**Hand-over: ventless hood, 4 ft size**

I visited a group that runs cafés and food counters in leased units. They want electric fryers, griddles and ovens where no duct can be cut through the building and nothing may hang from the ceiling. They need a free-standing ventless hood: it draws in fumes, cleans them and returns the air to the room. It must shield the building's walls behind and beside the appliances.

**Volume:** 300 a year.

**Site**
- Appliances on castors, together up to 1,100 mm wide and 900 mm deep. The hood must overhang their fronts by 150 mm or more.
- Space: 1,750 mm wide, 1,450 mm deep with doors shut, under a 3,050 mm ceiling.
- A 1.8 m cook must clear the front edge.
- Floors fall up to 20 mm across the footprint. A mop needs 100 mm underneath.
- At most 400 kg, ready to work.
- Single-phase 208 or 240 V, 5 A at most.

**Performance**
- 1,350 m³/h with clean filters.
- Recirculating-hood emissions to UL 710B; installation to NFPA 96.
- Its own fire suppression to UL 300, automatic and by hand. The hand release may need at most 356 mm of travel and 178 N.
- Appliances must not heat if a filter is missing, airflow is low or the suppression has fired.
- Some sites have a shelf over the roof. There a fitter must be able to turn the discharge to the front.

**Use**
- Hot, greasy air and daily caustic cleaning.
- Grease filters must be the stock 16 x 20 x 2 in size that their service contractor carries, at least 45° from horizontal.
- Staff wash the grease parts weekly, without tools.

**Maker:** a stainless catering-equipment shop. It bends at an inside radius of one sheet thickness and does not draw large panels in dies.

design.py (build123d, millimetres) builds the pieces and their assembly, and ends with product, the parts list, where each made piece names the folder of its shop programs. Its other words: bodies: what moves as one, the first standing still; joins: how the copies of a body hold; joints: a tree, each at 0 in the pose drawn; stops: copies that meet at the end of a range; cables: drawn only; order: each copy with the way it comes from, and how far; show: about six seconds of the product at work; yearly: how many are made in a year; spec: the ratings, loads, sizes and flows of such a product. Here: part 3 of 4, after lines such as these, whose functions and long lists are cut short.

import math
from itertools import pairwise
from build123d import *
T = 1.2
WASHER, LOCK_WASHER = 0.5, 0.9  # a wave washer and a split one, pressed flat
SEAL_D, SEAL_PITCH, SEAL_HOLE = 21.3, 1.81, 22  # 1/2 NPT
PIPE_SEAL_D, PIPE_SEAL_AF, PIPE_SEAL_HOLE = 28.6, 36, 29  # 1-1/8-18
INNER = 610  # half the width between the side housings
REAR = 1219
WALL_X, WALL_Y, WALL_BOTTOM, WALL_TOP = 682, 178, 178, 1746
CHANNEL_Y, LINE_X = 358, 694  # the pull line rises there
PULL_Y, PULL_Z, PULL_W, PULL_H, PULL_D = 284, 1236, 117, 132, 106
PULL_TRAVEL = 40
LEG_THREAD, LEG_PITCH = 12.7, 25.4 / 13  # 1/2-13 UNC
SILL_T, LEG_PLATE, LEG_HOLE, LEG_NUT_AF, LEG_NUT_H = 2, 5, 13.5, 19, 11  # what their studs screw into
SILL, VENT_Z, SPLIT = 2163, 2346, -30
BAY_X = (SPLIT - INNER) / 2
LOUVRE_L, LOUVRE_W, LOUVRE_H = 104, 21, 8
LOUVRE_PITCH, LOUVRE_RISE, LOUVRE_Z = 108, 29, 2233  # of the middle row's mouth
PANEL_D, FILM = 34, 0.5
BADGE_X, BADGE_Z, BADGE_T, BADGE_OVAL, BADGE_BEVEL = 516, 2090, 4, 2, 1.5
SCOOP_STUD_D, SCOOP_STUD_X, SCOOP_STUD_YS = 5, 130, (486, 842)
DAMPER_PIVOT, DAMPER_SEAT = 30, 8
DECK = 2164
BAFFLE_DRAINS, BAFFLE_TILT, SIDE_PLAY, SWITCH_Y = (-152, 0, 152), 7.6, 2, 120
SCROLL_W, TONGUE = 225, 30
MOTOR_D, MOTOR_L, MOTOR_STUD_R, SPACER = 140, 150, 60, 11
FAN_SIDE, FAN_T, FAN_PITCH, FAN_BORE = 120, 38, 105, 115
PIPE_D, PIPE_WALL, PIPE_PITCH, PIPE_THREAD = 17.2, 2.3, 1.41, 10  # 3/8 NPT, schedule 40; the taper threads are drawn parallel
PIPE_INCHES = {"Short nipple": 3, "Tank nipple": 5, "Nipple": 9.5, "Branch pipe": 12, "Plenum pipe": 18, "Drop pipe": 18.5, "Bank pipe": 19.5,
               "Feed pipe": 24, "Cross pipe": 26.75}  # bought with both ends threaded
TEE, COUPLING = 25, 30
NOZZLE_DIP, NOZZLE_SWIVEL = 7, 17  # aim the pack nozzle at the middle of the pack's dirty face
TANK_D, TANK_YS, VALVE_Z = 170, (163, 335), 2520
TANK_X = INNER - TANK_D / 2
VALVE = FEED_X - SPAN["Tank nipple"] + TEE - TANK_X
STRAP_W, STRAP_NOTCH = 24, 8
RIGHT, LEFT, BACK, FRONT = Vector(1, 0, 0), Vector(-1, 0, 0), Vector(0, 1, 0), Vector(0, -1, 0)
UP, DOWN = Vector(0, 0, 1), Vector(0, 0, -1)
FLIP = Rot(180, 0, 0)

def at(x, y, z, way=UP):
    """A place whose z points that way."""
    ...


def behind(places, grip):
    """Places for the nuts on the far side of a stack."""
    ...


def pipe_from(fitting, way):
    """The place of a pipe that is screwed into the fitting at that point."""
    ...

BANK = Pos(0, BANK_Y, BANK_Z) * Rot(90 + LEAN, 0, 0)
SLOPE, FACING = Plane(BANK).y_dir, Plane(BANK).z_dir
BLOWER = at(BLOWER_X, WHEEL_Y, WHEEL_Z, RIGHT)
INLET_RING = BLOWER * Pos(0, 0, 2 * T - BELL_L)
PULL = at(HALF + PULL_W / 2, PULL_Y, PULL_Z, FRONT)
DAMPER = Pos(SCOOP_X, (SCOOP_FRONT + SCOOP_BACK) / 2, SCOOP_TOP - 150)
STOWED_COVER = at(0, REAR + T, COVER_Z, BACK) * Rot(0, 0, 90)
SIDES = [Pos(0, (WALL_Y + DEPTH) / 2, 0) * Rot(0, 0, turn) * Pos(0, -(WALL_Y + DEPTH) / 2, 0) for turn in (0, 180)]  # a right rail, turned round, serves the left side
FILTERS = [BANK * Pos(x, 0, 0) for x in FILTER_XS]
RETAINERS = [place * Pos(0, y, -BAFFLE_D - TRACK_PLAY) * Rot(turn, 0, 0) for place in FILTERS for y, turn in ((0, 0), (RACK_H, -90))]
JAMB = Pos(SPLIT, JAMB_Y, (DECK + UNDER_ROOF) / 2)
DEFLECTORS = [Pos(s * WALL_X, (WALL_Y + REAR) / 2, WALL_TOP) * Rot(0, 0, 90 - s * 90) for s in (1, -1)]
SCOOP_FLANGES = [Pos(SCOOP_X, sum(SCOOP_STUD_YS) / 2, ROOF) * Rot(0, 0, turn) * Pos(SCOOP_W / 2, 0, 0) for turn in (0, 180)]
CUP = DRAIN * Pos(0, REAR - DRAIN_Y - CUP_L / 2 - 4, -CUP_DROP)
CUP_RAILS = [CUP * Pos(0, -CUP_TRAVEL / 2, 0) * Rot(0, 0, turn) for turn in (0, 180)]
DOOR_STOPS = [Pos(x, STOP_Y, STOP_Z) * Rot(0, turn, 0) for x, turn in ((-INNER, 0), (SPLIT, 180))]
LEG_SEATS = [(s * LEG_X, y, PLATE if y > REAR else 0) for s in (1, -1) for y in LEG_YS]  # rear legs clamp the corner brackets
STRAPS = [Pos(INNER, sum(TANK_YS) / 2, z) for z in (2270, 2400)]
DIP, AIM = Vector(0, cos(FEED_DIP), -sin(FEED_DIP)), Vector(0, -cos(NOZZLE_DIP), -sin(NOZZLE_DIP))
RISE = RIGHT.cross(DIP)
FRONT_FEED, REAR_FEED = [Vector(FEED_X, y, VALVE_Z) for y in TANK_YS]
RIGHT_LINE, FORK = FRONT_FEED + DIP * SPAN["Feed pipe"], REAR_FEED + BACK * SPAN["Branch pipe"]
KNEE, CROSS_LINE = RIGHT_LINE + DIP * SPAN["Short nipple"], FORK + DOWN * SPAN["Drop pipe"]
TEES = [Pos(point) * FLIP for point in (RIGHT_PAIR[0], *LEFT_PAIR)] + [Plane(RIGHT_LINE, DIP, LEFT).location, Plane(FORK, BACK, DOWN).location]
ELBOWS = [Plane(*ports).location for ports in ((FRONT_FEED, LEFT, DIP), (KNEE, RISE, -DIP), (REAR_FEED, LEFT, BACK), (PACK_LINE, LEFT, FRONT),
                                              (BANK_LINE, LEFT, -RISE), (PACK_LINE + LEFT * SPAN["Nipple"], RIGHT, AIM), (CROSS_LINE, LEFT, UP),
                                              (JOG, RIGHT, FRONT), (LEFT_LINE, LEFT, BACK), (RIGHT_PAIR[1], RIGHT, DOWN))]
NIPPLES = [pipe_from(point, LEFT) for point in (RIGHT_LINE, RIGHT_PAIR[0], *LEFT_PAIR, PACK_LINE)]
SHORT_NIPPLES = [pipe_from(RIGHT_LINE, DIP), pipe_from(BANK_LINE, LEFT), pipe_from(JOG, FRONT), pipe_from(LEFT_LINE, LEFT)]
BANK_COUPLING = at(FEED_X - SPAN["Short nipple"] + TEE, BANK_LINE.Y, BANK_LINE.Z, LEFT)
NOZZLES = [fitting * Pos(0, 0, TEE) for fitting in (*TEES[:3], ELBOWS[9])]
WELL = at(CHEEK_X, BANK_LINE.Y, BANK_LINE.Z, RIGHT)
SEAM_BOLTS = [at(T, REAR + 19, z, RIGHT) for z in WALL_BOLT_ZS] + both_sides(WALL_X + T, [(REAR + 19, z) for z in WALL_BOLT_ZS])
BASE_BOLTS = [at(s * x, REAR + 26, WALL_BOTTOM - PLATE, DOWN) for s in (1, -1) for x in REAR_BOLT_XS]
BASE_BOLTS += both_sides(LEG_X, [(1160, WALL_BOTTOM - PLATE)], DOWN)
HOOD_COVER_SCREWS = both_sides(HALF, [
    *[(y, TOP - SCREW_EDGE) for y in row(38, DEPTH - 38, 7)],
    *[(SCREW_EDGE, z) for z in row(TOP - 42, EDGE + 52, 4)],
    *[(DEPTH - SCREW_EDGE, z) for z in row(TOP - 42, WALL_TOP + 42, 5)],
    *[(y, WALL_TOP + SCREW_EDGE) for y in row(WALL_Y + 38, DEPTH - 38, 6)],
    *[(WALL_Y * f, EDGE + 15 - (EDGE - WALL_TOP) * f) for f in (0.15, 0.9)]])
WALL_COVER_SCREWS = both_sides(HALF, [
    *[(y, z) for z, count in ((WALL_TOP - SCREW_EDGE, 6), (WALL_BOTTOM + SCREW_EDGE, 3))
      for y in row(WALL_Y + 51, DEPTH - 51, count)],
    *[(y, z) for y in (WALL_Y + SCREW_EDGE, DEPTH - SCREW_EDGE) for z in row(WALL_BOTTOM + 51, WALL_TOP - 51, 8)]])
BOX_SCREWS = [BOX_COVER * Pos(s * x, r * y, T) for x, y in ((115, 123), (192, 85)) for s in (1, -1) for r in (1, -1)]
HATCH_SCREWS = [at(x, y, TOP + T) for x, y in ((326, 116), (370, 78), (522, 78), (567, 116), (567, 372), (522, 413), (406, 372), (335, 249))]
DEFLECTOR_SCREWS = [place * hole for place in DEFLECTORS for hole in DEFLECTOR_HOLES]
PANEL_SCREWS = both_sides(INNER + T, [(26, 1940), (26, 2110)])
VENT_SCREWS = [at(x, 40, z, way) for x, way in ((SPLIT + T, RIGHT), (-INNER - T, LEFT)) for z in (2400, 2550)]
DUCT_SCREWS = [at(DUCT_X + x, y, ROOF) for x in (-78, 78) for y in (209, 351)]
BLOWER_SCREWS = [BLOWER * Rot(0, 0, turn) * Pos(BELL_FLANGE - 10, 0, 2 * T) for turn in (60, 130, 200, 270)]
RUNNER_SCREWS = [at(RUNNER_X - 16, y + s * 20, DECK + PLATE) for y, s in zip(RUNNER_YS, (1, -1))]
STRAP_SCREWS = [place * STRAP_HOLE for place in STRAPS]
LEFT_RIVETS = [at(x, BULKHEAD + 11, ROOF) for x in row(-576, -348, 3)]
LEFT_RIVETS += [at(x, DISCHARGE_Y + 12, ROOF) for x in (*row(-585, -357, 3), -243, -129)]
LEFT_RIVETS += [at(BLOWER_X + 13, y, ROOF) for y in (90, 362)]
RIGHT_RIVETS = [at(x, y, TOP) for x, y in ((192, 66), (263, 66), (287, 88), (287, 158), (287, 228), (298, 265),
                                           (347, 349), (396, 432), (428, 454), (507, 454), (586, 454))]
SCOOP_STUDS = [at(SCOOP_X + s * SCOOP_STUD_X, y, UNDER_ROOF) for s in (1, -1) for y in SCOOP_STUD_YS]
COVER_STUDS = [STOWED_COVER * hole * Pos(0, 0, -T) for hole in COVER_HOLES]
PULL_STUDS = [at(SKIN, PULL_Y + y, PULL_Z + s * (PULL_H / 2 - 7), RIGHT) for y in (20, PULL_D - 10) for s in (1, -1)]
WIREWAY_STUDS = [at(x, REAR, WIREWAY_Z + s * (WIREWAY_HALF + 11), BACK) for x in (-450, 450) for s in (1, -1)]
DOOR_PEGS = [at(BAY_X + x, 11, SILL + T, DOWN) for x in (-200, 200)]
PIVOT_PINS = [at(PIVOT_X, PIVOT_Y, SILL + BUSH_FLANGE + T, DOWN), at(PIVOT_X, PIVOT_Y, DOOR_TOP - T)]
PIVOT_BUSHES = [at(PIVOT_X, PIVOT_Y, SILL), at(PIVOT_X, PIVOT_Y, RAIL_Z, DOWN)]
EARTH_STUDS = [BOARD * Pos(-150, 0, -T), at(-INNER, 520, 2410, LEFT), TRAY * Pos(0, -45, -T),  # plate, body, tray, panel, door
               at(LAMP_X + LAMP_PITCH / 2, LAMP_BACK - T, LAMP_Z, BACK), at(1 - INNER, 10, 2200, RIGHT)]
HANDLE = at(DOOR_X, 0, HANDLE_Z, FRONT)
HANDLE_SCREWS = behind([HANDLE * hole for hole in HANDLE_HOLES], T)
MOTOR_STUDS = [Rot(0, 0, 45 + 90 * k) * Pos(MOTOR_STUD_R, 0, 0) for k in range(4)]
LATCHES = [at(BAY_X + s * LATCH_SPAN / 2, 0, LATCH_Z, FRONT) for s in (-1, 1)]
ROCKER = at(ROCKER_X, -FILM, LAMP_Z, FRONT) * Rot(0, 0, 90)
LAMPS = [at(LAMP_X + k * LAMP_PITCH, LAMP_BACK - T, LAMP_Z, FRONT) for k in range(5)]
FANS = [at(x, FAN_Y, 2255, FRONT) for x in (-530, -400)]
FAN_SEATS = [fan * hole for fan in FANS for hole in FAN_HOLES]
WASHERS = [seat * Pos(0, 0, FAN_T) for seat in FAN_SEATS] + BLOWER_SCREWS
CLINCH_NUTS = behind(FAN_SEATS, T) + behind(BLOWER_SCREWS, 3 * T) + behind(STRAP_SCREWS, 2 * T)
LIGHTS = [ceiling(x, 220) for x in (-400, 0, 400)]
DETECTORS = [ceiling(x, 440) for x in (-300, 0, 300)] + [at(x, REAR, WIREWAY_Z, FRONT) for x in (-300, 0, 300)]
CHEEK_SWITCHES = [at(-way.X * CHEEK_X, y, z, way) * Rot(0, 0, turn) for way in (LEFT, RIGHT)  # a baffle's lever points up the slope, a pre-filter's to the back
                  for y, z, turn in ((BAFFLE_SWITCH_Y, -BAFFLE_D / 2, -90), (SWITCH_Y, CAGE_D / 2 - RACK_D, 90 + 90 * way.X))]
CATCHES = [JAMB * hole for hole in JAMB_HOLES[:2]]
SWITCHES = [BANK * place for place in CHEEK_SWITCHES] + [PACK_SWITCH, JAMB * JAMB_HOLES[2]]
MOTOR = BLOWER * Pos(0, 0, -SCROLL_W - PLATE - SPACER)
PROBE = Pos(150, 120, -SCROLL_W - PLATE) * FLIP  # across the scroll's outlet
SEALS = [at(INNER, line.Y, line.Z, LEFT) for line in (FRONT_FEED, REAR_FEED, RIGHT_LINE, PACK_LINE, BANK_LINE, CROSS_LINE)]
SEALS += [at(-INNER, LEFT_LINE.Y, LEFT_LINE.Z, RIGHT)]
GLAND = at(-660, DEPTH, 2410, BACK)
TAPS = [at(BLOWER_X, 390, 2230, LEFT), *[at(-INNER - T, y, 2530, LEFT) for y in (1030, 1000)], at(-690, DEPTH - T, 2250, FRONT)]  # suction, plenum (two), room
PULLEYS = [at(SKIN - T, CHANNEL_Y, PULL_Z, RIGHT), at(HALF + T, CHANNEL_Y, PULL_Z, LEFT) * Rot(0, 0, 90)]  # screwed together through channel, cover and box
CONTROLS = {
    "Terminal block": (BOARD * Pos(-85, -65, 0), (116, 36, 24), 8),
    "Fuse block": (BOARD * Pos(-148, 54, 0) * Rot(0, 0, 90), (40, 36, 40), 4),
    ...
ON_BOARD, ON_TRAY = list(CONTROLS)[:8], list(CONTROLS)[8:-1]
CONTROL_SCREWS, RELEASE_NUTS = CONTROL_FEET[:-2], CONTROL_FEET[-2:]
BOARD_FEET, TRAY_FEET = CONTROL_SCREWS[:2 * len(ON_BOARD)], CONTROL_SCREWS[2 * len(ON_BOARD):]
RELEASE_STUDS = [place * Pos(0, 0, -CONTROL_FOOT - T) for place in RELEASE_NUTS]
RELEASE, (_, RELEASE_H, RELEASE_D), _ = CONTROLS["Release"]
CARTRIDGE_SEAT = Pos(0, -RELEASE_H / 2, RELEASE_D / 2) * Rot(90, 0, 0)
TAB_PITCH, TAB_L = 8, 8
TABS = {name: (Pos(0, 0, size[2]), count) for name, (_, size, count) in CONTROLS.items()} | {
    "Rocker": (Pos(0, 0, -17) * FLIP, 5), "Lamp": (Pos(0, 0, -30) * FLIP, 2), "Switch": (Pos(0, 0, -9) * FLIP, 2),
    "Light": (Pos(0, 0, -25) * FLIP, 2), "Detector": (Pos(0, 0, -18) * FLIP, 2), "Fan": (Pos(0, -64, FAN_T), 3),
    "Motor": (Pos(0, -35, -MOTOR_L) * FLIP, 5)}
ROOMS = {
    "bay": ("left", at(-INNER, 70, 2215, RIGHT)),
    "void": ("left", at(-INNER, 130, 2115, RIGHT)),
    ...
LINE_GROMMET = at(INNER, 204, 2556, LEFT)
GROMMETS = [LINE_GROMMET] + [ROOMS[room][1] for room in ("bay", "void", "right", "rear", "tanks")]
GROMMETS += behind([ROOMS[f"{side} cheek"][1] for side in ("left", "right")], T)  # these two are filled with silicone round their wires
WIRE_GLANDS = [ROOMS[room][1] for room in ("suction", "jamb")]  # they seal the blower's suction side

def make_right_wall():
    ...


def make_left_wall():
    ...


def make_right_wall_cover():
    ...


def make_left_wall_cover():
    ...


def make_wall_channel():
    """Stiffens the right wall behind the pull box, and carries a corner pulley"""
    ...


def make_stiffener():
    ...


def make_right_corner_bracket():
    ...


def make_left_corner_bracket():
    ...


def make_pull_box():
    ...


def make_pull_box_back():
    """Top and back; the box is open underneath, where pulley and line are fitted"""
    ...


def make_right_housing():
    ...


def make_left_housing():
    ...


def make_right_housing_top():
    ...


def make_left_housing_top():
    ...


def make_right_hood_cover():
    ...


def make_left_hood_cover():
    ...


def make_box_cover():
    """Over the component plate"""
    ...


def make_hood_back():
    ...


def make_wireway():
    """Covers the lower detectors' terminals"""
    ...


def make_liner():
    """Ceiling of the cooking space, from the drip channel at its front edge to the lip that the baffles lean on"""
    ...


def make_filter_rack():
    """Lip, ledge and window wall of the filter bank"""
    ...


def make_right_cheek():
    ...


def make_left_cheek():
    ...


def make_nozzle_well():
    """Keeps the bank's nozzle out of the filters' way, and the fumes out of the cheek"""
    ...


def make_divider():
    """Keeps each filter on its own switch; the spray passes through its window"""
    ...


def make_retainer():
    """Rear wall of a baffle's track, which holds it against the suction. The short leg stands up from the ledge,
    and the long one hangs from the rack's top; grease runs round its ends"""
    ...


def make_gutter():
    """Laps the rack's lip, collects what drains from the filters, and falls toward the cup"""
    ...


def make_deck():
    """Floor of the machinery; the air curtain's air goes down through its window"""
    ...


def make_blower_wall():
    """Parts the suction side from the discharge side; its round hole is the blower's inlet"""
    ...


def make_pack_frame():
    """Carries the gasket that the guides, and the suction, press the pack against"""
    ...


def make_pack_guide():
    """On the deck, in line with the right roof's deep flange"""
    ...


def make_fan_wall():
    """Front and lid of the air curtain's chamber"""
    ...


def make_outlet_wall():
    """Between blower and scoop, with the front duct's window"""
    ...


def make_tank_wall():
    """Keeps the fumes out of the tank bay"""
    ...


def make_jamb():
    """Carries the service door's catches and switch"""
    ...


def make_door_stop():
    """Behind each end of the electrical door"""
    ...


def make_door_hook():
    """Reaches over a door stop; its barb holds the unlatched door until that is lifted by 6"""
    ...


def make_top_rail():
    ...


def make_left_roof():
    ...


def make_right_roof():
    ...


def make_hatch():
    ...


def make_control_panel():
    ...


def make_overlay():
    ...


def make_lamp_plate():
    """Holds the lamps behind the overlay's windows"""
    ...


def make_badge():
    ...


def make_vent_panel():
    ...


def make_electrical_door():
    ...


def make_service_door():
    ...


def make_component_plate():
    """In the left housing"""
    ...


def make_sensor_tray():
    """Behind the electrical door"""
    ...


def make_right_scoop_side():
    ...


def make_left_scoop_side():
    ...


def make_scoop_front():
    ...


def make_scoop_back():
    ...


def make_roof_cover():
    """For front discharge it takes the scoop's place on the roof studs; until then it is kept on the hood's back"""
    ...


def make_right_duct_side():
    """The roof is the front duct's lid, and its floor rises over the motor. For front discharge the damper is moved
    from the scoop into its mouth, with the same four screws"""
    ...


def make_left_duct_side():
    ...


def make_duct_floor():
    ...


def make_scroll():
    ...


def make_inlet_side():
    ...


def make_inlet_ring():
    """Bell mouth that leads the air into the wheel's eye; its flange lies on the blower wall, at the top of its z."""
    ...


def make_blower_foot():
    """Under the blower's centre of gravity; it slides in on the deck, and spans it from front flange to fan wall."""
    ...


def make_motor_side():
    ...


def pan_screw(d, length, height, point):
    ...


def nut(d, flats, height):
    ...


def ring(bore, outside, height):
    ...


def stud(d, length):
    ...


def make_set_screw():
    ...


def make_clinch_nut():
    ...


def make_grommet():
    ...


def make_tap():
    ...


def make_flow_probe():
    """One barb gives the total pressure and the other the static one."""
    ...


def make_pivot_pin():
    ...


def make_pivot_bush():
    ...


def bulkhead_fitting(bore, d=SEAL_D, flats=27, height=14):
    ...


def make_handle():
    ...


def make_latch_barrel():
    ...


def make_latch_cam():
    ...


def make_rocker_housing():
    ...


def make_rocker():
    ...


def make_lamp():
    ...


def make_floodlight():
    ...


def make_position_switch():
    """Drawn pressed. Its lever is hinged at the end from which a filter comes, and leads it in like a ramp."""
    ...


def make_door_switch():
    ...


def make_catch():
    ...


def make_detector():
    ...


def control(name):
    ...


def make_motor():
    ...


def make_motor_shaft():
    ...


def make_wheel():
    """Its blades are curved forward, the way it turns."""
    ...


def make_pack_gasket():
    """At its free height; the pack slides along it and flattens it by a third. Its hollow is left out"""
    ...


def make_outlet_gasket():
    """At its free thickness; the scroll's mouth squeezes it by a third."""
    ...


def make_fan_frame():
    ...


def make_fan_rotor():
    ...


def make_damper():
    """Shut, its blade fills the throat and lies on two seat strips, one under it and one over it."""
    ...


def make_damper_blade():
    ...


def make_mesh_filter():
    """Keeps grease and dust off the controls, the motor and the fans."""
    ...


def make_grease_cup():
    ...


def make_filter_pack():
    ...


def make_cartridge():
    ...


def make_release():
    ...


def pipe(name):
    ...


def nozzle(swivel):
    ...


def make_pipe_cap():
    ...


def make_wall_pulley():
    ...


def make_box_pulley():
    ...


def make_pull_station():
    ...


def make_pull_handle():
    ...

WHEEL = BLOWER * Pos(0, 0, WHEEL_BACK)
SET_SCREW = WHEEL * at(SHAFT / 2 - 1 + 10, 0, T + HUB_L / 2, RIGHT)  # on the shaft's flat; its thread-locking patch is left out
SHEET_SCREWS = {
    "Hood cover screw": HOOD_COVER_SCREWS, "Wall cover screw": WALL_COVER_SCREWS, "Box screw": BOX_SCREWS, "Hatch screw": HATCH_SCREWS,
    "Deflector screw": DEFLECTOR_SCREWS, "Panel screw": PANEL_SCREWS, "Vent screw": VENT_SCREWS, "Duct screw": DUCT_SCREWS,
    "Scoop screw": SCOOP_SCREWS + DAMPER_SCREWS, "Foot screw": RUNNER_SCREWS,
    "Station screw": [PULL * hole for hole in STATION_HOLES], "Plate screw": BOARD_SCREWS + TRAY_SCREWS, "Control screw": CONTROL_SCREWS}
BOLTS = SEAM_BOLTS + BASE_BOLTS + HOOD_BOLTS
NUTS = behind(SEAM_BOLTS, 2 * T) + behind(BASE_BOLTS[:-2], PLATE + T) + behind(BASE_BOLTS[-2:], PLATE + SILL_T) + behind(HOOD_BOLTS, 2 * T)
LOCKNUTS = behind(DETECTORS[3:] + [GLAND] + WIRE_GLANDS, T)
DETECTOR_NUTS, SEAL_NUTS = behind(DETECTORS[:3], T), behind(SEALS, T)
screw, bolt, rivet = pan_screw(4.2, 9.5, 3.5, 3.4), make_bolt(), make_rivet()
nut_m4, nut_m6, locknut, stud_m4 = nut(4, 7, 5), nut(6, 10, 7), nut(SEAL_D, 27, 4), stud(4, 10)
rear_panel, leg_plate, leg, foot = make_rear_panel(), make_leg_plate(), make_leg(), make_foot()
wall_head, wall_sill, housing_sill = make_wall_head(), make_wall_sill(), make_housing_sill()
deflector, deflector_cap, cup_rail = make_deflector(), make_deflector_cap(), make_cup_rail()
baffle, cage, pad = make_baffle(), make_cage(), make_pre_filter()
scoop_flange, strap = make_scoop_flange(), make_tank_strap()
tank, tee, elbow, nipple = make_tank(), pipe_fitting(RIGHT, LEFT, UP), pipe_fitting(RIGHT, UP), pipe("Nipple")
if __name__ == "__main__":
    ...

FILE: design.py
    detector, seal = make_detector(), bulkhead_fitting(PIPE_D + 0.1, PIPE_SEAL_D, PIPE_SEAL_AF, 12)

    lamp, light, switch, catch, grommet, tap = make_lamp(), make_floodlight(), make_position_switch(), make_catch(), make_grommet(), make_tap()

    barrel, cam, fan_frame, fan_rotor = make_latch_barrel(), make_latch_cam(), make_fan_frame(), make_fan_rotor()
    controls = {name: place * control(name) for name, (place, _, _) in CONTROLS.items()}
    assembly = Compound(children=[
        Location() * make_right_wall(),  # Right wall-1
        Location() * make_left_wall(),  # Left wall-1
        *[side * wall_head for side in SIDES],  # Wall head
        *[side * wall_sill for side in SIDES],  # Wall sill
        Location() * make_right_wall_cover(),  # Right wall cover-1
        Location() * make_left_wall_cover(),  # Left wall cover-1
        Location() * make_wall_channel(),  # Wall channel-1
        *[Pos(x, REAR, 0) * rear_panel for x in (0, -WALL_X)],  # Rear panel

        Location() * make_stiffener(),  # Stiffener-1
        Location() * make_right_corner_bracket(),  # Right corner bracket-1
        Location() * make_left_corner_bracket(),  # Left corner bracket-1
        *[Pos(x, y, WALL_BOTTOM + SILL_T) * leg_plate for x, y, _ in LEG_SEATS],  # Leg plate
        *[Pos(x, y, WALL_BOTTOM + SILL_T + LEG_PLATE) * nut(LEG_THREAD, LEG_NUT_AF, LEG_NUT_H) for x, y, _ in LEG_SEATS],  # Weld nut
        *[Pos(x, y, WALL_BOTTOM - under) * leg for x, y, under in LEG_SEATS],  # Leg
        *[Pos(x, y, 0) * foot for x, y, _ in LEG_SEATS],  # Foot
        *[place * deflector for place in DEFLECTORS],  # Deflector
        *[place * Pos(0, s * (WALL_Y - REAR + T) / 2, 0) * deflector_cap for place, s in zip(DEFLECTORS, (1, -1))],  # Deflector cap
        Location() * make_pull_box(),  # Pull box-1
        Location() * make_pull_box_back(),  # Pull box back-1
        PULL * make_pull_station(),  # Pull station-1
        PULL * make_pull_handle(),  # Pull handle-1
        PULLEYS[0] * make_wall_pulley(),  # Wall pulley-1
        PULLEYS[1] * make_box_pulley(),  # Box pulley-1
        Location() * make_right_housing(),  # Right housing-1
        Location() * make_left_housing(),  # Left housing-1
        Location() * make_right_housing_top(),  # Right housing top-1
        Location() * make_left_housing_top(),  # Left housing top-1
        *[side * housing_sill for side in SIDES],  # Housing sill
        Location() * make_right_hood_cover(),  # Right hood cover-1
        Location() * make_left_hood_cover(),  # Left hood cover-1
        Location() * make_box_cover(),  # Box cover-1
        Location() * make_hood_back(),  # Hood back-1
        Location() * make_wireway(),  # Wireway-1
        Location() * make_liner(),  # Liner-1
        BANK * make_filter_rack(),  # Filter rack-1
        BANK * make_right_cheek(),  # Right cheek-1
        BANK * make_left_cheek(),  # Left cheek-1
        WELL * make_nozzle_well(),  # Nozzle well-1
        BANK * make_divider(),  # Divider-1
        *[place * make_retainer() for place in RETAINERS],  # Retainer
        Location() * make_gutter(),  # Gutter-1
        *[place * cup_rail for place in CUP_RAILS],  # Cup rail
        CUP * make_grease_cup(),  # Grease cup-1
        Location() * make_deck(),  # Deck-1
        Location() * make_blower_wall(),  # Blower wall-1
        Location() * make_pack_frame(),  # Pack frame-1
        Location() * make_pack_guide(),  # Pack guide-1
        Location() * make_fan_wall(),  # Fan wall-1
        Location() * make_outlet_wall(),  # Outlet wall-1
        Location() * make_tank_wall(),  # Tank wall-1
        JAMB * make_jamb(),  # Jamb-1
        *[place * make_door_stop() for place in DOOR_STOPS],  # Door stop
        Location() * make_top_rail(),  # Top rail-1
        Location() * make_left_roof(),  # Left roof-1
        Location() * make_right_roof(),  # Right roof-1
        Location() * make_hatch(),  # Hatch-1
        Location() * make_control_panel(),  # Control panel-1
        Location() * make_overlay(),  # Overlay-1
        Location() * make_lamp_plate(),  # Lamp plate-1
        at(BADGE_X, -FILM, BADGE_Z, FRONT) * make_badge(),  # Badge-1
        Location() * make_vent_panel(),  # Vent panel-1
        Location() * make_electrical_door(),  # Electrical door-1
        *[Pos(x, 0, 0) * make_door_hook() for x in (1 - INNER + T, SPLIT - 1 - 2 * T)],  # Door hook
        at(BAY_X, T, LOUVRE_Z + LOUVRE_W / 2 - 2, FRONT) * make_mesh_filter(),  # Mesh filter-1
        Location() * make_service_door(),  # Service door-1
        *[place * make_pivot_pin() for place in PIVOT_PINS],  # Pivot pin
        *[place * make_pivot_bush() for place in PIVOT_BUSHES],  # Pivot bush
        HANDLE * make_handle(),  # Handle-1
        Location() * make_component_plate(),  # Component plate-1
        Location() * make_sensor_tray(),  # Sensor tray-1
        Location() * make_right_scoop_side(),  # Right scoop side-1
        Location() * make_left_scoop_side(),  # Left scoop side-1
        Location() * make_scoop_front(),  # Scoop front-1
        Location() * make_scoop_back(),  # Scoop back-1
        *[place * scoop_flange for place in SCOOP_FLANGES],  # Scoop flange
        DAMPER * make_damper(),  # Damper-1
        DAMPER * Pos(0, 0, DAMPER_PIVOT) * make_damper_blade(),  # Damper blade-1
        STOWED_COVER * make_roof_cover(),  # Roof cover-1
        Location() * make_right_duct_side(),  # Right duct side-1
        Location() * make_left_duct_side(),  # Left duct side-1
        Location() * make_duct_floor(),  # Duct floor-1
        BLOWER * make_scroll(),  # Scroll-1
        BLOWER * make_inlet_side(),  # Inlet side-1
        BLOWER * make_motor_side(),  # Motor side-1
        INLET_RING * make_inlet_ring(),  # Inlet ring-1
        Location() * make_blower_foot(),  # Blower foot-1
        BLOWER * PROBE * make_flow_probe(),  # Flow probe-1
        WHEEL * make_wheel(),  # Blower wheel-1
        SET_SCREW * make_set_screw(),  # Set screw-1
        MOTOR * make_motor(),  # Motor-1
        MOTOR * make_motor_shaft(),  # Motor shaft-1
        *[MOTOR * place * ring(4.3, 8, SPACER) for place in MOTOR_STUDS],  # Motor spacer
        *[BLOWER * Pos(0, 0, -SCROLL_W) * place * nut_m4 for place in MOTOR_STUDS],  # Motor nut
        Location() * make_outlet_gasket(),  # Outlet gasket-1
        *[place * baffle for place in FILTERS],  # Baffle
        *[place * cage for place in FILTERS],  # Cage
        *[place * pad for place in FILTERS],  # Pre-filter
        Location() * make_pack_gasket(),  # Pack gasket-1
        Location() * make_filter_pack(),  # Filter pack-1
        *[Pos(TANK_X, y, DECK) * tank for y in TANK_YS],  # Tank
        *[place * strap for place in STRAPS],  # Tank strap
        *[pipe_from(point, LEFT) * pipe("Tank nipple") for point in (FRONT_FEED, REAR_FEED)],  # Tank nipple
        pipe_from(FRONT_FEED, DIP) * pipe("Feed pipe"),  # Feed pipe-1
        pipe_from(KNEE, RISE) * pipe("Bank pipe"),  # Bank pipe-1
        pipe_from(REAR_FEED, BACK) * pipe("Branch pipe"),  # Branch pipe-1
        pipe_from(FORK, BACK) * pipe("Plenum pipe"),  # Plenum pipe-1
        pipe_from(FORK, DOWN) * pipe("Drop pipe"),  # Drop pipe-1
        pipe_from(CROSS_LINE, LEFT) * pipe("Cross pipe"),  # Cross pipe-1
        *[place * pipe("Short nipple") for place in SHORT_NIPPLES],  # Short nipple
        *[place * nipple for place in NIPPLES],  # Nipple
        *[place * tee for place in TEES],  # Tee
        *[place * elbow for place in ELBOWS],  # Elbow
        BANK_COUPLING * ring(PIPE_D, 22, COUPLING),  # Coupling-1
        *[place * nozzle(0) for place in NOZZLES],  # Nozzle
        BANK_COUPLING * Pos(0, 0, COUPLING) * nozzle(0),  # Bank nozzle-1
        ELBOWS[5] * Pos(0, 0, TEE) * nozzle(NOZZLE_SWIVEL),  # Pack nozzle-1
        NIPPLES[3] * Pos(0, 0, 25.4 * PIPE_INCHES["Nipple"]) * make_pipe_cap(),  # Pipe cap-1
        *[place * seal for place in SEALS],  # Pipe seal
        *[place * nut(PIPE_SEAL_D, PIPE_SEAL_AF, 5) for place in SEAL_NUTS],  # Seal nut
        RELEASE * make_release(),  # Release-1
        *[place * stud_m4 for place in RELEASE_STUDS],  # Release stud
        *[place * nut_m4 for place in RELEASE_NUTS],  # Release nut
        RELEASE * CARTRIDGE_SEAT * make_cartridge(),  # Cartridge-1
        *[place * ring(SEAL_D, 32, 12) for place in DETECTOR_NUTS],  # Detector socket
        *[place * detector for place in DETECTORS],  # Heat detector
        GLAND * bulkhead_fitting(11),  # Cable gland-1
        *[place * bulkhead_fitting(9) for place in WIRE_GLANDS],  # Wire gland
        *[place * locknut for place in LOCKNUTS],  # Locknut
        *[place * barrel for place in LATCHES],  # Latch barrel
        *[place * cam for place in LATCHES],  # Latch cam
        *[place * nut(19, 22, 3) for place in behind(LATCHES, T)],  # Latch nut
        ROCKER * make_rocker_housing(),  # Rocker housing-1
        ROCKER * Pos(0, 0, 1) * make_rocker(),  # Rocker-1
        *[place * lamp for place in LAMPS],  # Indicator lamp
        *[place * light for place in LIGHTS],  # Floodlight
        *[place * switch for place in SWITCHES[:5]],  # Position switch
        SWITCHES[5] * make_door_switch(),  # Door switch-1
        *[place * catch for place in CATCHES],  # Magnetic catch
        *[place * fan_frame for place in FANS],  # Fan frame
        *[place * fan_rotor for place in FANS],  # Fan rotor
        *[place * Pos(0, 0, FAN_T + WASHER) * pan_screw(4, 45, 3.1, 0.5) for place in FAN_SEATS],  # Fan screw
        *[place * Pos(0, 0, WASHER) * pan_screw(4, 8, 3.1, 0.5) for place in BLOWER_SCREWS],  # Blower screw
        *[place * ring(4.3, 9, WASHER) for place in WASHERS],  # Wave washer
        *[place * make_clinch_nut() for place in CLINCH_NUTS],  # Clinch nut
        controls["Terminal block"],  # Terminal block-1
        controls["Fuse block"],  # Fuse block-1
        controls["Contactor"],  # Contactor-1
        controls["Light transformer"],  # Light transformer-1
        controls["Fire transformer"],  # Fire transformer-1
        controls["Filter relay"],  # Filter relay-1
        controls["Fire relay"],  # Fire relay-1
        controls["Reset relay"],  # Reset relay-1
        controls["Pre-filter sensor"],  # Pre-filter sensor-1
        controls["Pack sensor"],  # Pack sensor-1
        controls["Curtain sensor"],  # Curtain sensor-1
        controls["Airflow sensor"],  # Airflow sensor-1
        controls["Timer"],  # Timer-1
        controls["Buzzer"],  # Buzzer-1
        *[place * grommet for place in GROMMETS],  # Grommet
        *[place * tap for place in TAPS],  # Pressure tap
        *[place * bolt for place in BOLTS],  # Bolt
        *[place * nut_m6 for place in NUTS],  # Nut

        *[place * rivet for place in LEFT_RIVETS + RIGHT_RIVETS],  # Rivet
        *[place * stud(SCOOP_STUD_D, 30) for place in SCOOP_STUDS],  # Scoop stud

        *[place * Pos(0, 0, 2 * T) * nut(SCOOP_STUD_D, 8, 6) for place in SCOOP_STUDS],  # Scoop nut
        *[place * stud(SCOOP_STUD_D, 12) for place in COVER_STUDS],  # Cover stud
        *[place * Pos(0, 0, 2 * T) * nut(SCOOP_STUD_D, 8, 6) for place in COVER_STUDS],  # Cover nut
        *[place * stud_m4 for place in PULL_STUDS],  # Box stud
        *[place * Pos(0, 0, 2 * T) * nut_m4 for place in PULL_STUDS],  # Box nut
        *[place * stud_m4 for place in WIREWAY_STUDS],  # Wireway stud
        *[place * Pos(0, 0, 2 * T) * nut_m4 for place in WIREWAY_STUDS],  # Wireway nut
        *[place * stud(4, 6) for place in DOOR_PEGS],  # Door peg
        *[place * stud_m4 for place in EARTH_STUDS],  # Earth stud
        *[place * Pos(0, 0, T) * ring(4.3, 9, 0.8) for place in EARTH_STUDS],  # Earth tag
        *[place * Pos(0, 0, T + 0.8) * nut_m4 for place in EARTH_STUDS],  # Earth nut
        *[place * ring(4.1, 7.6, LOCK_WASHER) for place in HANDLE_SCREWS + STRAP_SCREWS],  # Lock washer
        *[place * Pos(0, 0, LOCK_WASHER) * pan_screw(4, 8, 3.1, 0.5) for place in HANDLE_SCREWS],  # Handle screw
        *[place * screw for place in HOOD_COVER_SCREWS],  # Hood cover screw
        *[place * screw for place in WALL_COVER_SCREWS],  # Wall cover screw
        *[place * screw for place in BOX_SCREWS],  # Box screw
        *[place * screw for place in HATCH_SCREWS],  # Hatch screw
        *[place * screw for place in DEFLECTOR_SCREWS],  # Deflector screw
        *[place * screw for place in PANEL_SCREWS],  # Panel screw
        *[place * screw for place in VENT_SCREWS],  # Vent screw
        *[place * screw for place in DUCT_SCREWS],  # Duct screw
        *[place * screw for place in SHEET_SCREWS["Scoop screw"]],  # Scoop screw
        *[place * Pos(0, 0, LOCK_WASHER) * pan_screw(4, 8, 3.1, 0.5) for place in STRAP_SCREWS],  # Strap screw
        *[place * screw for place in RUNNER_SCREWS],  # Foot screw
        *[place * screw for place in SHEET_SCREWS["Station screw"]],  # Station screw
        *[place * screw for place in SHEET_SCREWS["Plate screw"]],  # Plate screw
        *[place * screw for place in CONTROL_SCREWS],  # Control screw
    ])


# ---- Wiring ----

ELECTRIC = {name: ("tanks" if name == "Release" else "left" if place.position.X < -INNER else "bay", place, name) for name, (place, _, _) in CONTROLS.items()}
ELECTRIC |= {"Rocker": ("void", ROCKER, "Rocker"), "Motor": ("bay", MOTOR, "Motor")}
for kind, places, rooms in (("Lamp", LAMPS, ["void"] * 5), ("Light", LIGHTS, ["void"] * 3), ("Fan", FANS, ["bay"] * 2),
                            ("Detector", DETECTORS, ["void"] * 3 + ["rear"] * 3),
                            ("Switch", SWITCHES, ["right cheek"] * 2 + ["left cheek"] * 2 + ["suction", "jamb"])):
    ELECTRIC |= {f"{kind} {k}": (room, place, kind) for k, (room, place) in enumerate(zip(rooms, places), 1)}

# Each net runs from tab to tab (part:tab). Relay and timer tabs: coil, coil, common, open, closed; the reset relay's last two
# are a second open contact, and the timer's last is its control input. The rocker joins 1 to 3 and 2 to 4 when on, and 1 to 5 when off.
# The release joins 3 to 5 while it is cocked; fired, it joins 3 to 4 and 6 to 7.
# A transformer's tab 5 is its 208 V tap, under a sleeve; on such a supply the wires of tab 1 go there.
# The motor's tabs 3 and 4 only serve to set its speed.
NETS = {
    "black rubber": [
        "Terminal block:1, Fuse block:1", "Fuse block:2, Release:3",  # L1
        "Release:5, Rocker:1, Contactor:1, Reset relay:3, Fire transformer:1",  # a discharge stops all but the buzzer
        "Rocker:3, Switch 6:1",  # blower, fans, lights and appliances stop with the service door open
        "Switch 6:2, Motor:1, Fan 2:1, Fan 1:1, Curtain sensor:1, Pack sensor:1, Pre-filter sensor:1, Light transformer:1, Filter relay:3",
        # Terminals 3 to 6 only work the coil of the appliances' own contactor, which has its own supply
        "Contactor:2, Terminal block:3", "Contactor:4, Terminal block:4", "Contactor:5, Terminal block:5", "Contactor:6, Terminal block:6"],
    "white plastic": [
        "Terminal block:2, Fuse block:3", "Rocker:2, Fuse block:4, Contactor:3, Fire transformer:2, Reset relay:2, Buzzer:2",  # L2
        "Lamp 5:2, Lamp 4:2, Lamp 3:2, Lamp 2:2, Lamp 1:2, Rocker:4, Contactor:8, Light transformer:2, Timer:2, Fan 1:2, Fan 2:2, Motor:2"],
    "blue plastic": [
        "Light transformer:3, Switch 3:1", "Switch 3:2, Switch 4:1", "Switch 4:2, Switch 1:1", "Switch 1:2, Switch 2:1", "Switch 2:2, Switch 5:1",
        "Switch 5:2, Filter relay:1", "Filter relay:2, Light transformer:4",  # five filters in series, at 12 V
        # The timer picks up at the start, and stays in only while the airflow sensor is closed. After 20 s of low flow,
        # or with a lead off, it drops out, and so cuts the sensor's feed until the hood is switched off and on
        "Filter relay:4, Timer:1, Timer:3", "Airflow sensor:1, Timer:4, Reset relay:5", "Airflow sensor:2, Timer:6",
        "Rocker:5, Reset relay:1, Reset relay:4",  # picks up with the rocker off and holds itself, so that a power cut leaves the appliances off
        "Reset relay:6, Fire relay:3", "Fire relay:4, Contactor:7",
        "Filter relay:5, Lamp 1:1", "Pre-filter sensor:2, Lamp 2:1", "Pack sensor:2, Lamp 3:1", "Curtain sensor:2, Lamp 4:1", "Timer:5, Lamp 5:1",
        "Light transformer:3, Light 1:1, Light 2:1, Light 3:1", "Light transformer:4, Light 1:2, Light 2:2, Light 3:2"],
    "red plastic": [
        "Release:4, Buzzer:1", "Release:6, Terminal block:7", "Release:7, Terminal block:8",
        # The end-of-line relay's 6 mA pass through both legs and the solenoid, so that any break stops the appliances;
        # a detector bridges the relay and gives the solenoid its full 80 mA
        "Fire transformer:3, " + ", ".join(f"Detector {k}:1" for k in range(1, 7)) + ", Fire relay:1",
        "Fire relay:2, " + ", ".join(f"Detector {k}:2" for k in range(6, 0, -1)) + ", Release:1",
        "Release:2, Fire transformer:4"]}


LOOM, HOUSING_RUN = 93, 100  # how far they lie over the controls' feet, and from the housings' inner faces


def tab(name):
    """The room that a tab is in, the place of its tip, and how far its wire rises from there."""
    part, number = name.split(":")
    room, place, kind = ELECTRIC[part]
    seat, count = TABS[kind]
    rise = max(LOOM - TAB_L - seat.position.Z, 10) if kind in CONTROLS else 110 if kind == "Motor" else 12
    return room, place * seat * Pos((int(number) - (count + 1) / 2) * TAB_PITCH, 0, TAB_L - 1), rise


def along(place, z):
    return (place * Pos(0, 0, z)).position


def cable(points, d, finish, first_body="frame"):
    """Runs straight from point to point, and round each corner on a radius of four diameters where there is room."""
    ways = [(b - a).normalized() for a, b in pairwise(points)]
    leads = [1, *[max(4 * d * math.tan(math.radians(a.get_angle(b)) / 2), 4) for a, b in pairwise(ways)], 1]
    knots = []
    for (a, b), way, (first, last) in zip(pairwise(points), ways, pairwise(leads)):
        length = (b - a).length
        knots += [["frame", a + way * u, way] for u in ((first, length - last) if length > first + last + 2 else (length * first / (first + last),))]
    ends = [first_body, points[0], knots[0][2]], ["frame", points[-1], knots[-1][2]]
    return {"d": d, "finish": finish, "through": [ends[0], *knots, ends[1]]}


def wire(a, b, finish, strand=0, d=2.4, first_body="frame"):
    """From one end to another, through the grommets between their rooms."""
    def way_out(room):
        return [room] + way_out(ROOMS[room][0]) if room in ROOMS else []

    def gate(room):
        outer, grommet = ROOMS[room]
        lie = grommet * Rot(0, 0, 137 * strand) * Pos(2.5 if room in ("suction", "jamb") else 2 + strand % 8, 0, 0)
        return [along(lie, HOUSING_RUN if room == "right" else 24), along(lie, -SCROLL_W - 20 if room == "suction" else -20 if outer in ("void", "suction") else -HOUSING_RUN)]

    def end(room, place, rise):
        points = [along(place, 0), along(place, rise)]
        drop = (points[1] - BANK.position).dot(SLOPE) - SWITCH_Y  # a baffle switch's leads run down in front of the nozzle well
        return points + [points[1] - SLOPE * drop] * (room.endswith("cheek") and drop > TAB_PITCH)
    out, back = way_out(a[0]), way_out(b[0])
    there = [p for room in out if room not in back for p in gate(room)]
    home = [p for room in back if room not in out for p in gate(room)]
    return cable([*end(*a), *there, *home[::-1], *end(*b)[::-1]], d, finish, first_body)


LINKS = [(tab(a), tab(b), finish) for finish, nets in NETS.items() for net in nets for a, b in pairwise(net.split(", "))]
PLATE_EARTH, BODY_EARTH, TRAY_EARTH, PANEL_EARTH, DOOR_EARTH = [
    (room, place * Pos(4.3, 0, T + 0.4), rise) for place, room, rise in zip(EARTH_STUDS, ("left", "left", "bay", "void", "bay"), (LOOM, HOUSING_RUN, LOOM, 40, 40))]
MAINS = ("left", GLAND * Pos(0, 0, -10) * FLIP, 600)
LINKS += [(MAINS, tab("Terminal block:1"), "black rubber"), (MAINS, tab("Terminal block:2"), "white plastic")]
LINKS += [(a, b, "green plastic") for chain in ([MAINS, PLATE_EARTH, BODY_EARTH, TRAY_EARTH, tab("Motor:5"), tab("Fan 2:3"), tab("Fan 1:3")],
                                                [BODY_EARTH, PANEL_EARTH], [BODY_EARTH, tab("Release:8")]) for a, b in pairwise(chain)]
BARBS = {name: [("bay", CONTROLS[name][0] * Pos(0, y, 49), 36) for y in (24, -24)] for name in CONTROLS if name.endswith("sensor")}
CABLES = [wire(*link, strand) for strand, link in enumerate(LINKS, 2)] + [wire(DOOR_EARTH, TRAY_EARTH, "green plastic", first_body="electrical door")]
# The pack sensor lies across the pack. The curtain sensor compares its own bay with the room: the fans' suction there, about 20 Pa,
# falls if one of them stops, and rises if louvres or mesh are blocked. The airflow sensor reads the probe's velocity pressure,
# about 50 Pa with clean filters, which falls with the flow whether a filter clogs, the damper shuts or the blower stops
HOSES = (("Pack", 0, "bay", 240), ("Pack", 1, "left", 80), ("Pre-filter", 0, "left", 80), ("Curtain", 1, "left", 80))
CABLES += [wire(BARBS[f"{name} sensor"][side], (room, tap * Pos(0, 0, 13), rise), "clear", 6 * k, d=6)
           for k, (tap, (name, side, room, rise)) in enumerate(zip(TAPS, HOSES))]
for (_, barb, rise), y, run in zip(BARBS["Airflow sensor"], (6, -6), (28, 40)):
    port = BLOWER * PROBE * Pos(0, y, 17)
    corner = along(port, run)
    CABLES += [cable([along(barb, 0), along(barb, rise), Vector(corner.X, corner.Y - 55, along(barb, rise).Z), corner, along(port, 0)], 6, "clear")]
CABLES += [cable([along(GLAND, 60), along(GLAND, -10)], 11, "black rubber")]  # supply, wired on site
CABLES += [cable([along(PULL, -PULL_TRAVEL - 3), along(PULL, PULL_Y - CHANNEL_Y), Vector(LINE_X, CHANNEL_Y, PULL_Z),
                  Vector(LINE_X, CHANNEL_Y, PULL_Z + 26)], 1.6, "stainless steel", "pull")]  # pull line, over both pulleys
RELEASE_FACE = along(RELEASE, RELEASE_D).X
CABLES += [{"d": 8, "finish": "stainless steel", "through": [  # and on to the release in a flexible steel conduit, with wide bends
    ["frame", (LINE_X, CHANNEL_Y, PULL_Z + 26), UP], ["frame", (LINE_X, CHANNEL_Y, 2300), UP], ["frame", (LINE_X + 10, 290, 2480), (0, -1, 1)],
    ["frame", LINE_GROMMET.position, LEFT], ["frame", along(LINE_GROMMET, INNER - RELEASE_FACE), LEFT]]}]
CABLES += [cable([Vector(RELEASE_FACE, y0, VALVE_Z), Vector(RELEASE_FACE + 30, y0, VALVE_Z), Vector(TANK_X - 70, y, VALVE_Z), Vector(TANK_X - VALVE, y, VALVE_Z)],
                 8, "black rubber") for y0, y in zip((150, 190), TANK_YS)]  # gas hoses to the tanks' valves


# ---- Joins and order of assembly ----

def copies(name, last, first=1):
    return [f"{name}-{k}" for k in range(first, last + 1)]


def named(names):
    return [name if name[-1].isdigit() or name[0] == "@" else f"{name}-1" for name in names.split(", ")]


def join(kind, a, others):
    return [[*named(a), other, kind] for other in named(others)]


def put(names, way=None, travel=30):
    return {"put": named(names)} | ({"from": way, "travel": travel} if way else {})


def lead(names, *path):
    return {"put": named(names), "path": path}


def group(name, *steps):
    return {"group": name, "steps": steps}


def fit(name, places, travel=12, first=1, sense=1):
    """Steps that put each copy in along its own axis, those of one side and direction together."""
    ways = {}
    for k, place in enumerate(places, first):
        side = (place.position.X > INNER - 1) - (place.position.X < 1 - INNER)
        ways.setdefault((side, *[round(sense * c, 4) for c in Plane(place).z_dir]), []).append(f"{name}-{k}")
    return [{"put": names, "from": way, "travel": travel} for (_, *way), names in ways.items()]


def screws(name, travel=12):
    return fit(name, SHEET_SCREWS[name], travel)


def by_window(name, *first):
    """Into the plenum through an upper window of the filter rack."""
    return lead(name, *first, DOWN * 140, FACING * 330)


def earthed(k):
    way = Plane(EARTH_STUDS[k - 1]).z_dir
    return [put(f"Earth stud-{k}", -way, 12), put(f"Earth tag-{k}", way, 12), put(f"Earth nut-{k}", way, 12)]


def bolted(first, last, travel=18):
    return fit("Bolt", BOLTS[first - 1:last], travel, first) + fit("Nut", NUTS[first - 1:last], 16, first)


HOUSINGS = "Right housing, Left housing"
JOINS = [
    # TIG seams, grease-tight where fumes reach, and spot welds on laps; the partitions' other edges are caulked with silicone
    *[j for name in ("Hood back", "Liner", "Filter rack", "Gutter", "Deck", "Top rail") for j in join("weld", name, HOUSINGS)],
    *join("weld", "Right wall", "Wall head-1, Wall sill-1, Wall channel"), *join("weld", "Left wall", "Wall head-2, Wall sill-2"),
    *[j for k in range(1, 5) for j in join("weld", f"Leg plate-{k}", f"Weld nut-{k}, Wall sill-{(k + 1) // 2}")],  # the nuts by projection welds
    *join("weld", "Right housing", "Right housing top, Housing sill-1"), *join("weld", "Left housing", "Left housing top, Housing sill-2"),
    *join("weld", "Deflector-1", "Deflector cap-1"), *join("weld", "Deflector-2", "Deflector cap-2"), *join("weld", "Pull box", "Pull box back"),
    *join("weld", "Filter rack", "Right cheek, Left cheek, Divider, Liner, Gutter"), *join("weld", "Right cheek", "Nozzle well"),
    *join("weld", "Filter rack", ", ".join(copies("Retainer", 4))),
    *join("weld", "Gutter", "Hood back, Cup rail-1, Cup rail-2"), *join("weld", "Electrical door", "Door hook-1, Door hook-2"), *join("weld", "Motor side", "Blower foot"),
    *join("weld", "Liner", ", ".join(copies("Detector socket", 3))),  # the ceiling's detectors are wired and screwed in from below
    *join("weld", "Deck", "Blower wall, Pack frame, Pack guide, Fan wall, Tank wall"), *join("weld", "Outlet wall", "Fan wall"), *join("weld", "Jamb-1", "Blower wall"),
    *join("weld", "Pack frame", "Blower wall, Left roof"), *join("weld", "Liner", "Deck, Blower wall"),
    *join("weld", "Door stop-1", "Left housing"), *join("weld", "Door stop-2", "Jamb-1"),
    *join("weld", "Right housing", "Right roof, Tank wall"), *join("weld", "Left roof", "Left housing, Hood back, Right roof"),
    *join("weld", "Control panel", "Lamp plate"), *join("weld", "Duct floor", "Right duct side, Left duct side"), *join("weld", "Scroll", "Inlet side, Motor side"),
    *join("weld", "Right scoop side", "Scoop front, Scoop back, Scoop flange-1"), *join("weld", "Left scoop side", "Scoop front, Scoop back, Scoop flange-2"),
    *join("rests", "Baffle-1", "Filter rack, Liner"), *join("rests", "Baffle-2", "Filter rack, Liner"),
    *[[f"Cage-{k}", "Filter rack-1", "rests"] for k in (1, 2)], *[[f"Pre-filter-{k}", f"Cage-{k}", "rests"] for k in (1, 2)],
    *join("glue", "Overlay", "Control panel, Badge"), *join("glue", "Outlet gasket", "Outlet wall"), *join("glue", "Pack gasket", "Pack frame"),
    *join("glue", "Mesh filter", "Electrical door"),  # by self-adhesive hook-and-loop tape; it is pulled off to be washed
    *[[name, host, "press"] for names, host in ((copies("Scoop stud", 4), "Left roof-1"), (copies("Box stud", 4), "Right wall cover-1"),
      (copies("Wireway stud", 4) + copies("Cover stud", 4), "Hood back-1"), (copies("Release stud", 2), "Tank wall-1"), (copies("Pivot pin", 2), "Service door-1"), (copies("Clinch nut", 10, 9), "Right housing-1"),
      (copies("Door peg", 2), "Electrical door-1"), (copies("Clinch nut", 4), "Fan wall-1"), (copies("Clinch nut", 8, 5), "Inlet side-1")) for name in names],
    *[[name, host, "press"] for name, host in zip(copies("Earth stud", 5), named("Component plate, Left housing, Sensor tray, Lamp plate, Electrical door"))],
    *[[f"{name}-{k}", host, "snap"] for name, hosts in {
        "Rocker housing": "Control panel", "Indicator lamp": ", ".join(["Lamp plate"] * 5), "Floodlight": "Liner, Liner, Liner",
        "Position switch": "Right cheek, Right cheek, Left cheek, Left cheek, Blower wall", "Door switch": "Jamb", "Magnetic catch": "Jamb, Jamb",
        "Pressure tap": "Blower wall, Left housing, Left housing, Left housing", "Flow probe": "Motor side", "Pivot bush": "Control panel, Top rail",
        "Grommet": "Right housing, Left housing, Left housing, Right housing, Right housing, Deck, Left housing, Right housing"}.items()
      for k, host in enumerate(named(hosts), 1)],
]

ORDER = [
    group("channel", put("Wall channel"), put("Wall pulley", LEFT, 60)),
    *[group(f"leg plate {k}", put(f"Leg plate-{k}"), put(f"Weld nut-{k}", UP)) for k in range(1, 5)],
    *[group(f"sill {k}", put(f"Wall sill-{k}"), put(f"@leg plate {2 * k - 1}", UP), put(f"@leg plate {2 * k}", UP)) for k in (1, 2)],
    group("right wall", put("Right wall"), put("@sill 1", DOWN), put("Wall head-1", UP), put("@channel", RIGHT, 60)),
    group("left wall", put("Left wall"), put("@sill 2", DOWN), put("Wall head-2", UP)),
    group("base", put("Rear panel-1"), put("Rear panel-2", LEFT), put("@right wall", RIGHT), put("@left wall", LEFT), *bolted(1, len(SEAM_BOLTS)),
          put("Stiffener, Right corner bracket, Left corner bracket", DOWN), *bolted(len(SEAM_BOLTS) + 1, len(SEAM_BOLTS + BASE_BOLTS)),
          *[put(f"Leg-{k}, Foot-{k}", DOWN) for k in range(1, 5)]),
    put("@base"),
    group("rack", put("Filter rack"), put("Divider", RIGHT, INNER + 10), put("Retainer-1, Retainer-2", LEFT, INNER + 10),
          put("Retainer-3, Retainer-4", RIGHT, INNER + 10), put("Right cheek", RIGHT, 120), put("Left cheek", LEFT, 120), put("Nozzle well", RIGHT, 120)),
    group("liner", put("Liner"), *fit("Detector socket", DETECTOR_NUTS)),
    group("tank wall", put("Tank wall"), *fit("Release stud", RELEASE_STUDS, sense=-1)),
    group("right housing", put("Right housing"), *fit("Clinch nut", CLINCH_NUTS[8:], first=9), put("Right housing top", UP), put("Housing sill-1", DOWN)),
    group("gutter", put("Gutter"), put("Cup rail-1, Cup rail-2", DOWN)),
    group("fan wall", put("Fan wall"), put("Outlet wall", UP), *fit("Clinch nut", CLINCH_NUTS[:4])),
    group("left roof", put("Left roof"), *fit("Scoop stud", SCOOP_STUDS, 32, sense=-1)),
    group("back", put("Hood back"), *fit("Wireway stud", WIREWAY_STUDS, sense=-1), *fit("Cover stud", COVER_STUDS, 14, sense=-1)),
    group("left housing", put("Left housing"), *earthed(2), put("Left housing top", UP), put("Housing sill-2", DOWN)),

    group("body", put("@back"), put("@left housing", LEFT), put("@right housing", RIGHT), put("@gutter", FRONT), put("@rack", UP), put("@liner", FACING),
          put("Deck", UP), put("Blower wall", UP), put("@fan wall", UP), put("Pack frame", UP), put("Pack guide", UP), put("@tank wall", UP),
          put("Jamb", FRONT), put("Door stop-1, Door stop-2", FRONT, 45), put("@left roof", UP, 50), put("Right roof", UP, 60), put("Top rail", FRONT),
          *fit("Rivet", LEFT_RIVETS + RIGHT_RIVETS)),
    put("@body", UP), *bolted(len(SEAM_BOLTS + BASE_BOLTS) + 1, len(BOLTS), 40),
    *[group(f"deflector {k}", put(f"Deflector-{k}"), put(f"Deflector cap-{k}", FRONT)) for k in (1, 2)],
    put("@deflector 1", LEFT), put("@deflector 2", RIGHT), *screws("Deflector screw"),
    *fit("Pressure tap", TAPS), put("Position switch-5", FRONT), put("Door switch", FRONT), *fit("Magnetic catch", CATCHES, 16),
    *[lead(f"Position switch-{k}", Plane(place).z_dir * 24, SLOPE * (SWITCH_Y / 2 - place.position.Y), FACING * 330) for k, place in enumerate(CHEEK_SWITCHES, 1)],
    *[put(f"Fan frame-{k}, Fan rotor-{k}", FRONT) for k in (1, 2)], *fit("Wave washer", WASHERS[:4]), *fit("Fan screw", FAN_SEATS, 48),
    put("Outlet gasket", FRONT),
    group("inlet", put("Inlet side"), *fit("Clinch nut", CLINCH_NUTS[4:8], first=5)),
    group("blower", put("Scroll"), put("Motor side", LEFT), put("@inlet", RIGHT), put("Blower foot", LEFT), put(", ".join(copies("Motor spacer", 4)), LEFT),
          put("Motor, Motor shaft", LEFT, 70), put(", ".join(copies("Motor nut", 4)), RIGHT),
          put("Blower wheel", RIGHT, 230), *fit("Set screw", [SET_SCREW]), put("Flow probe", LEFT, 120)),
    put("@blower", FRONT, 450), lead("Inlet ring", RIGHT * 190, FRONT * 450),
    *fit("Wave washer", BLOWER_SCREWS, 150, 5), *fit("Blower screw", BLOWER_SCREWS, 150), *screws("Foot screw"),
    *fit("Grommet", GROMMETS), lead("Wire gland-1", RIGHT * 30, BACK * 40, RIGHT * 120), lead("Wire gland-2", FRONT * 12, RIGHT * 60, FRONT * 60),
    group("duct", put("Duct floor"), put("Right duct side", RIGHT), put("Left duct side", LEFT)), put("@duct", FRONT, 450), *screws("Duct screw"),
    group("tray", put("Sensor tray"), *earthed(3), put(", ".join(ON_TRAY), UP), *fit("Control screw", TRAY_FEET, first=len(BOARD_FEET) + 1)),
    put("@tray", FRONT, 400),
    group("board", put("Component plate"), *earthed(1), put(", ".join(ON_BOARD), LEFT), *fit("Control screw", BOARD_FEET)),
    put("@board", LEFT, 120), *screws("Plate screw", 70),
    *[put(f"Pipe seal-{k}", LEFT, 60) for k in (1, 2, 3, 6)], by_window("Pipe seal-4", LEFT * 200), lead("Pipe seal-5", LEFT * 130, FACING * 150),
    put("Pipe seal-7", RIGHT), *fit("Seal nut", SEAL_NUTS),
    *fit("Heat detector", DETECTORS, 30), put("Cable gland", BACK), *fit("Locknut", LOCKNUTS[:-1], 29),
    lead(f"Locknut-{len(LOCKNUTS)}", BACK * 70, RIGHT * 120), put("Pack gasket", RIGHT),
    put("Wireway", BACK, 60), *fit("Wireway nut", WIREWAY_STUDS), put("Roof cover", BACK, 60), *fit("Cover nut", COVER_STUDS, 14),
    lead("Release", RIGHT * 12, DOWN * 20, FRONT * 260), *fit("Release nut", RELEASE_NUTS),
    *[lead(f"Tank-{k}", LEFT * 35, FRONT * 450) for k in (2, 1)],
    *[lead(f"Tank strap-{k}", UP * (STRAP_NOTCH + 0.5), LEFT * 35, UP * (2556 - strap.position.Z), FRONT * 450) for k, strap in enumerate(STRAPS, 1)],
    *fit("Lock washer", STRAP_SCREWS, first=3), *fit("Strap screw", STRAP_SCREWS),
    # Both runs are made up on the bench, slide in through their seals, and are held by the tanks' unions
    group("front run", put("Feed pipe"), put("Elbow-1", -DIP, 12), *[put(name, DIP, 12) for name in ("Tee-4", "Short nipple-1", "Elbow-2")],
          put("Bank pipe", RISE, 12), put("Elbow-5", RISE, 12), put("Tank nipple-1, Nipple-1, Short nipple-2", LEFT, 12)),
    group("rear run", put("Branch pipe"), put("Elbow-3", FRONT, 12), *[put(name, BACK, 12) for name in ("Tee-5", "Plenum pipe", "Elbow-4")],
          put("Drop pipe", DOWN, 12), put("Elbow-7", DOWN, 12), put("Tank nipple-2, Cross pipe, Nipple-5", LEFT, 12)),
    put("@front run", RIGHT, 310), put("@rear run", RIGHT, 750),
    *[put(name, LEFT, 12) for name in ("Tee-1", "Nipple-2", "Elbow-10", "Elbow-8")], put("Short nipple-3", FRONT, 12), put("Elbow-9", FRONT, 12),
    *[put(name, LEFT, 12) for name in ("Short nipple-4", "Tee-2", "Nipple-3", "Tee-3", "Nipple-4", "Pipe cap")], *fit("Nozzle", NOZZLES),
    group("bank nozzle", put("Coupling"), put("Bank nozzle", LEFT, 12)), lead("@bank nozzle", LEFT * 105, FACING * 150),
    by_window("Elbow-6", LEFT * 12), by_window("Pack nozzle", AIM * 12, LEFT * 50, BACK * 65),
    lead("Cartridge", DOWN * 14, FRONT * 220),
    *fit("Floodlight", LIGHTS, 36),
    group("lamp plate", put("Lamp plate"), *earthed(4)),
    group("panel", put("Control panel"), put("@lamp plate", BACK), *fit("Indicator lamp", LAMPS, 50), put("Overlay", FRONT),
          put("Badge", FRONT), put("Rocker housing, Rocker", FRONT), put("Pivot bush-1", UP)),
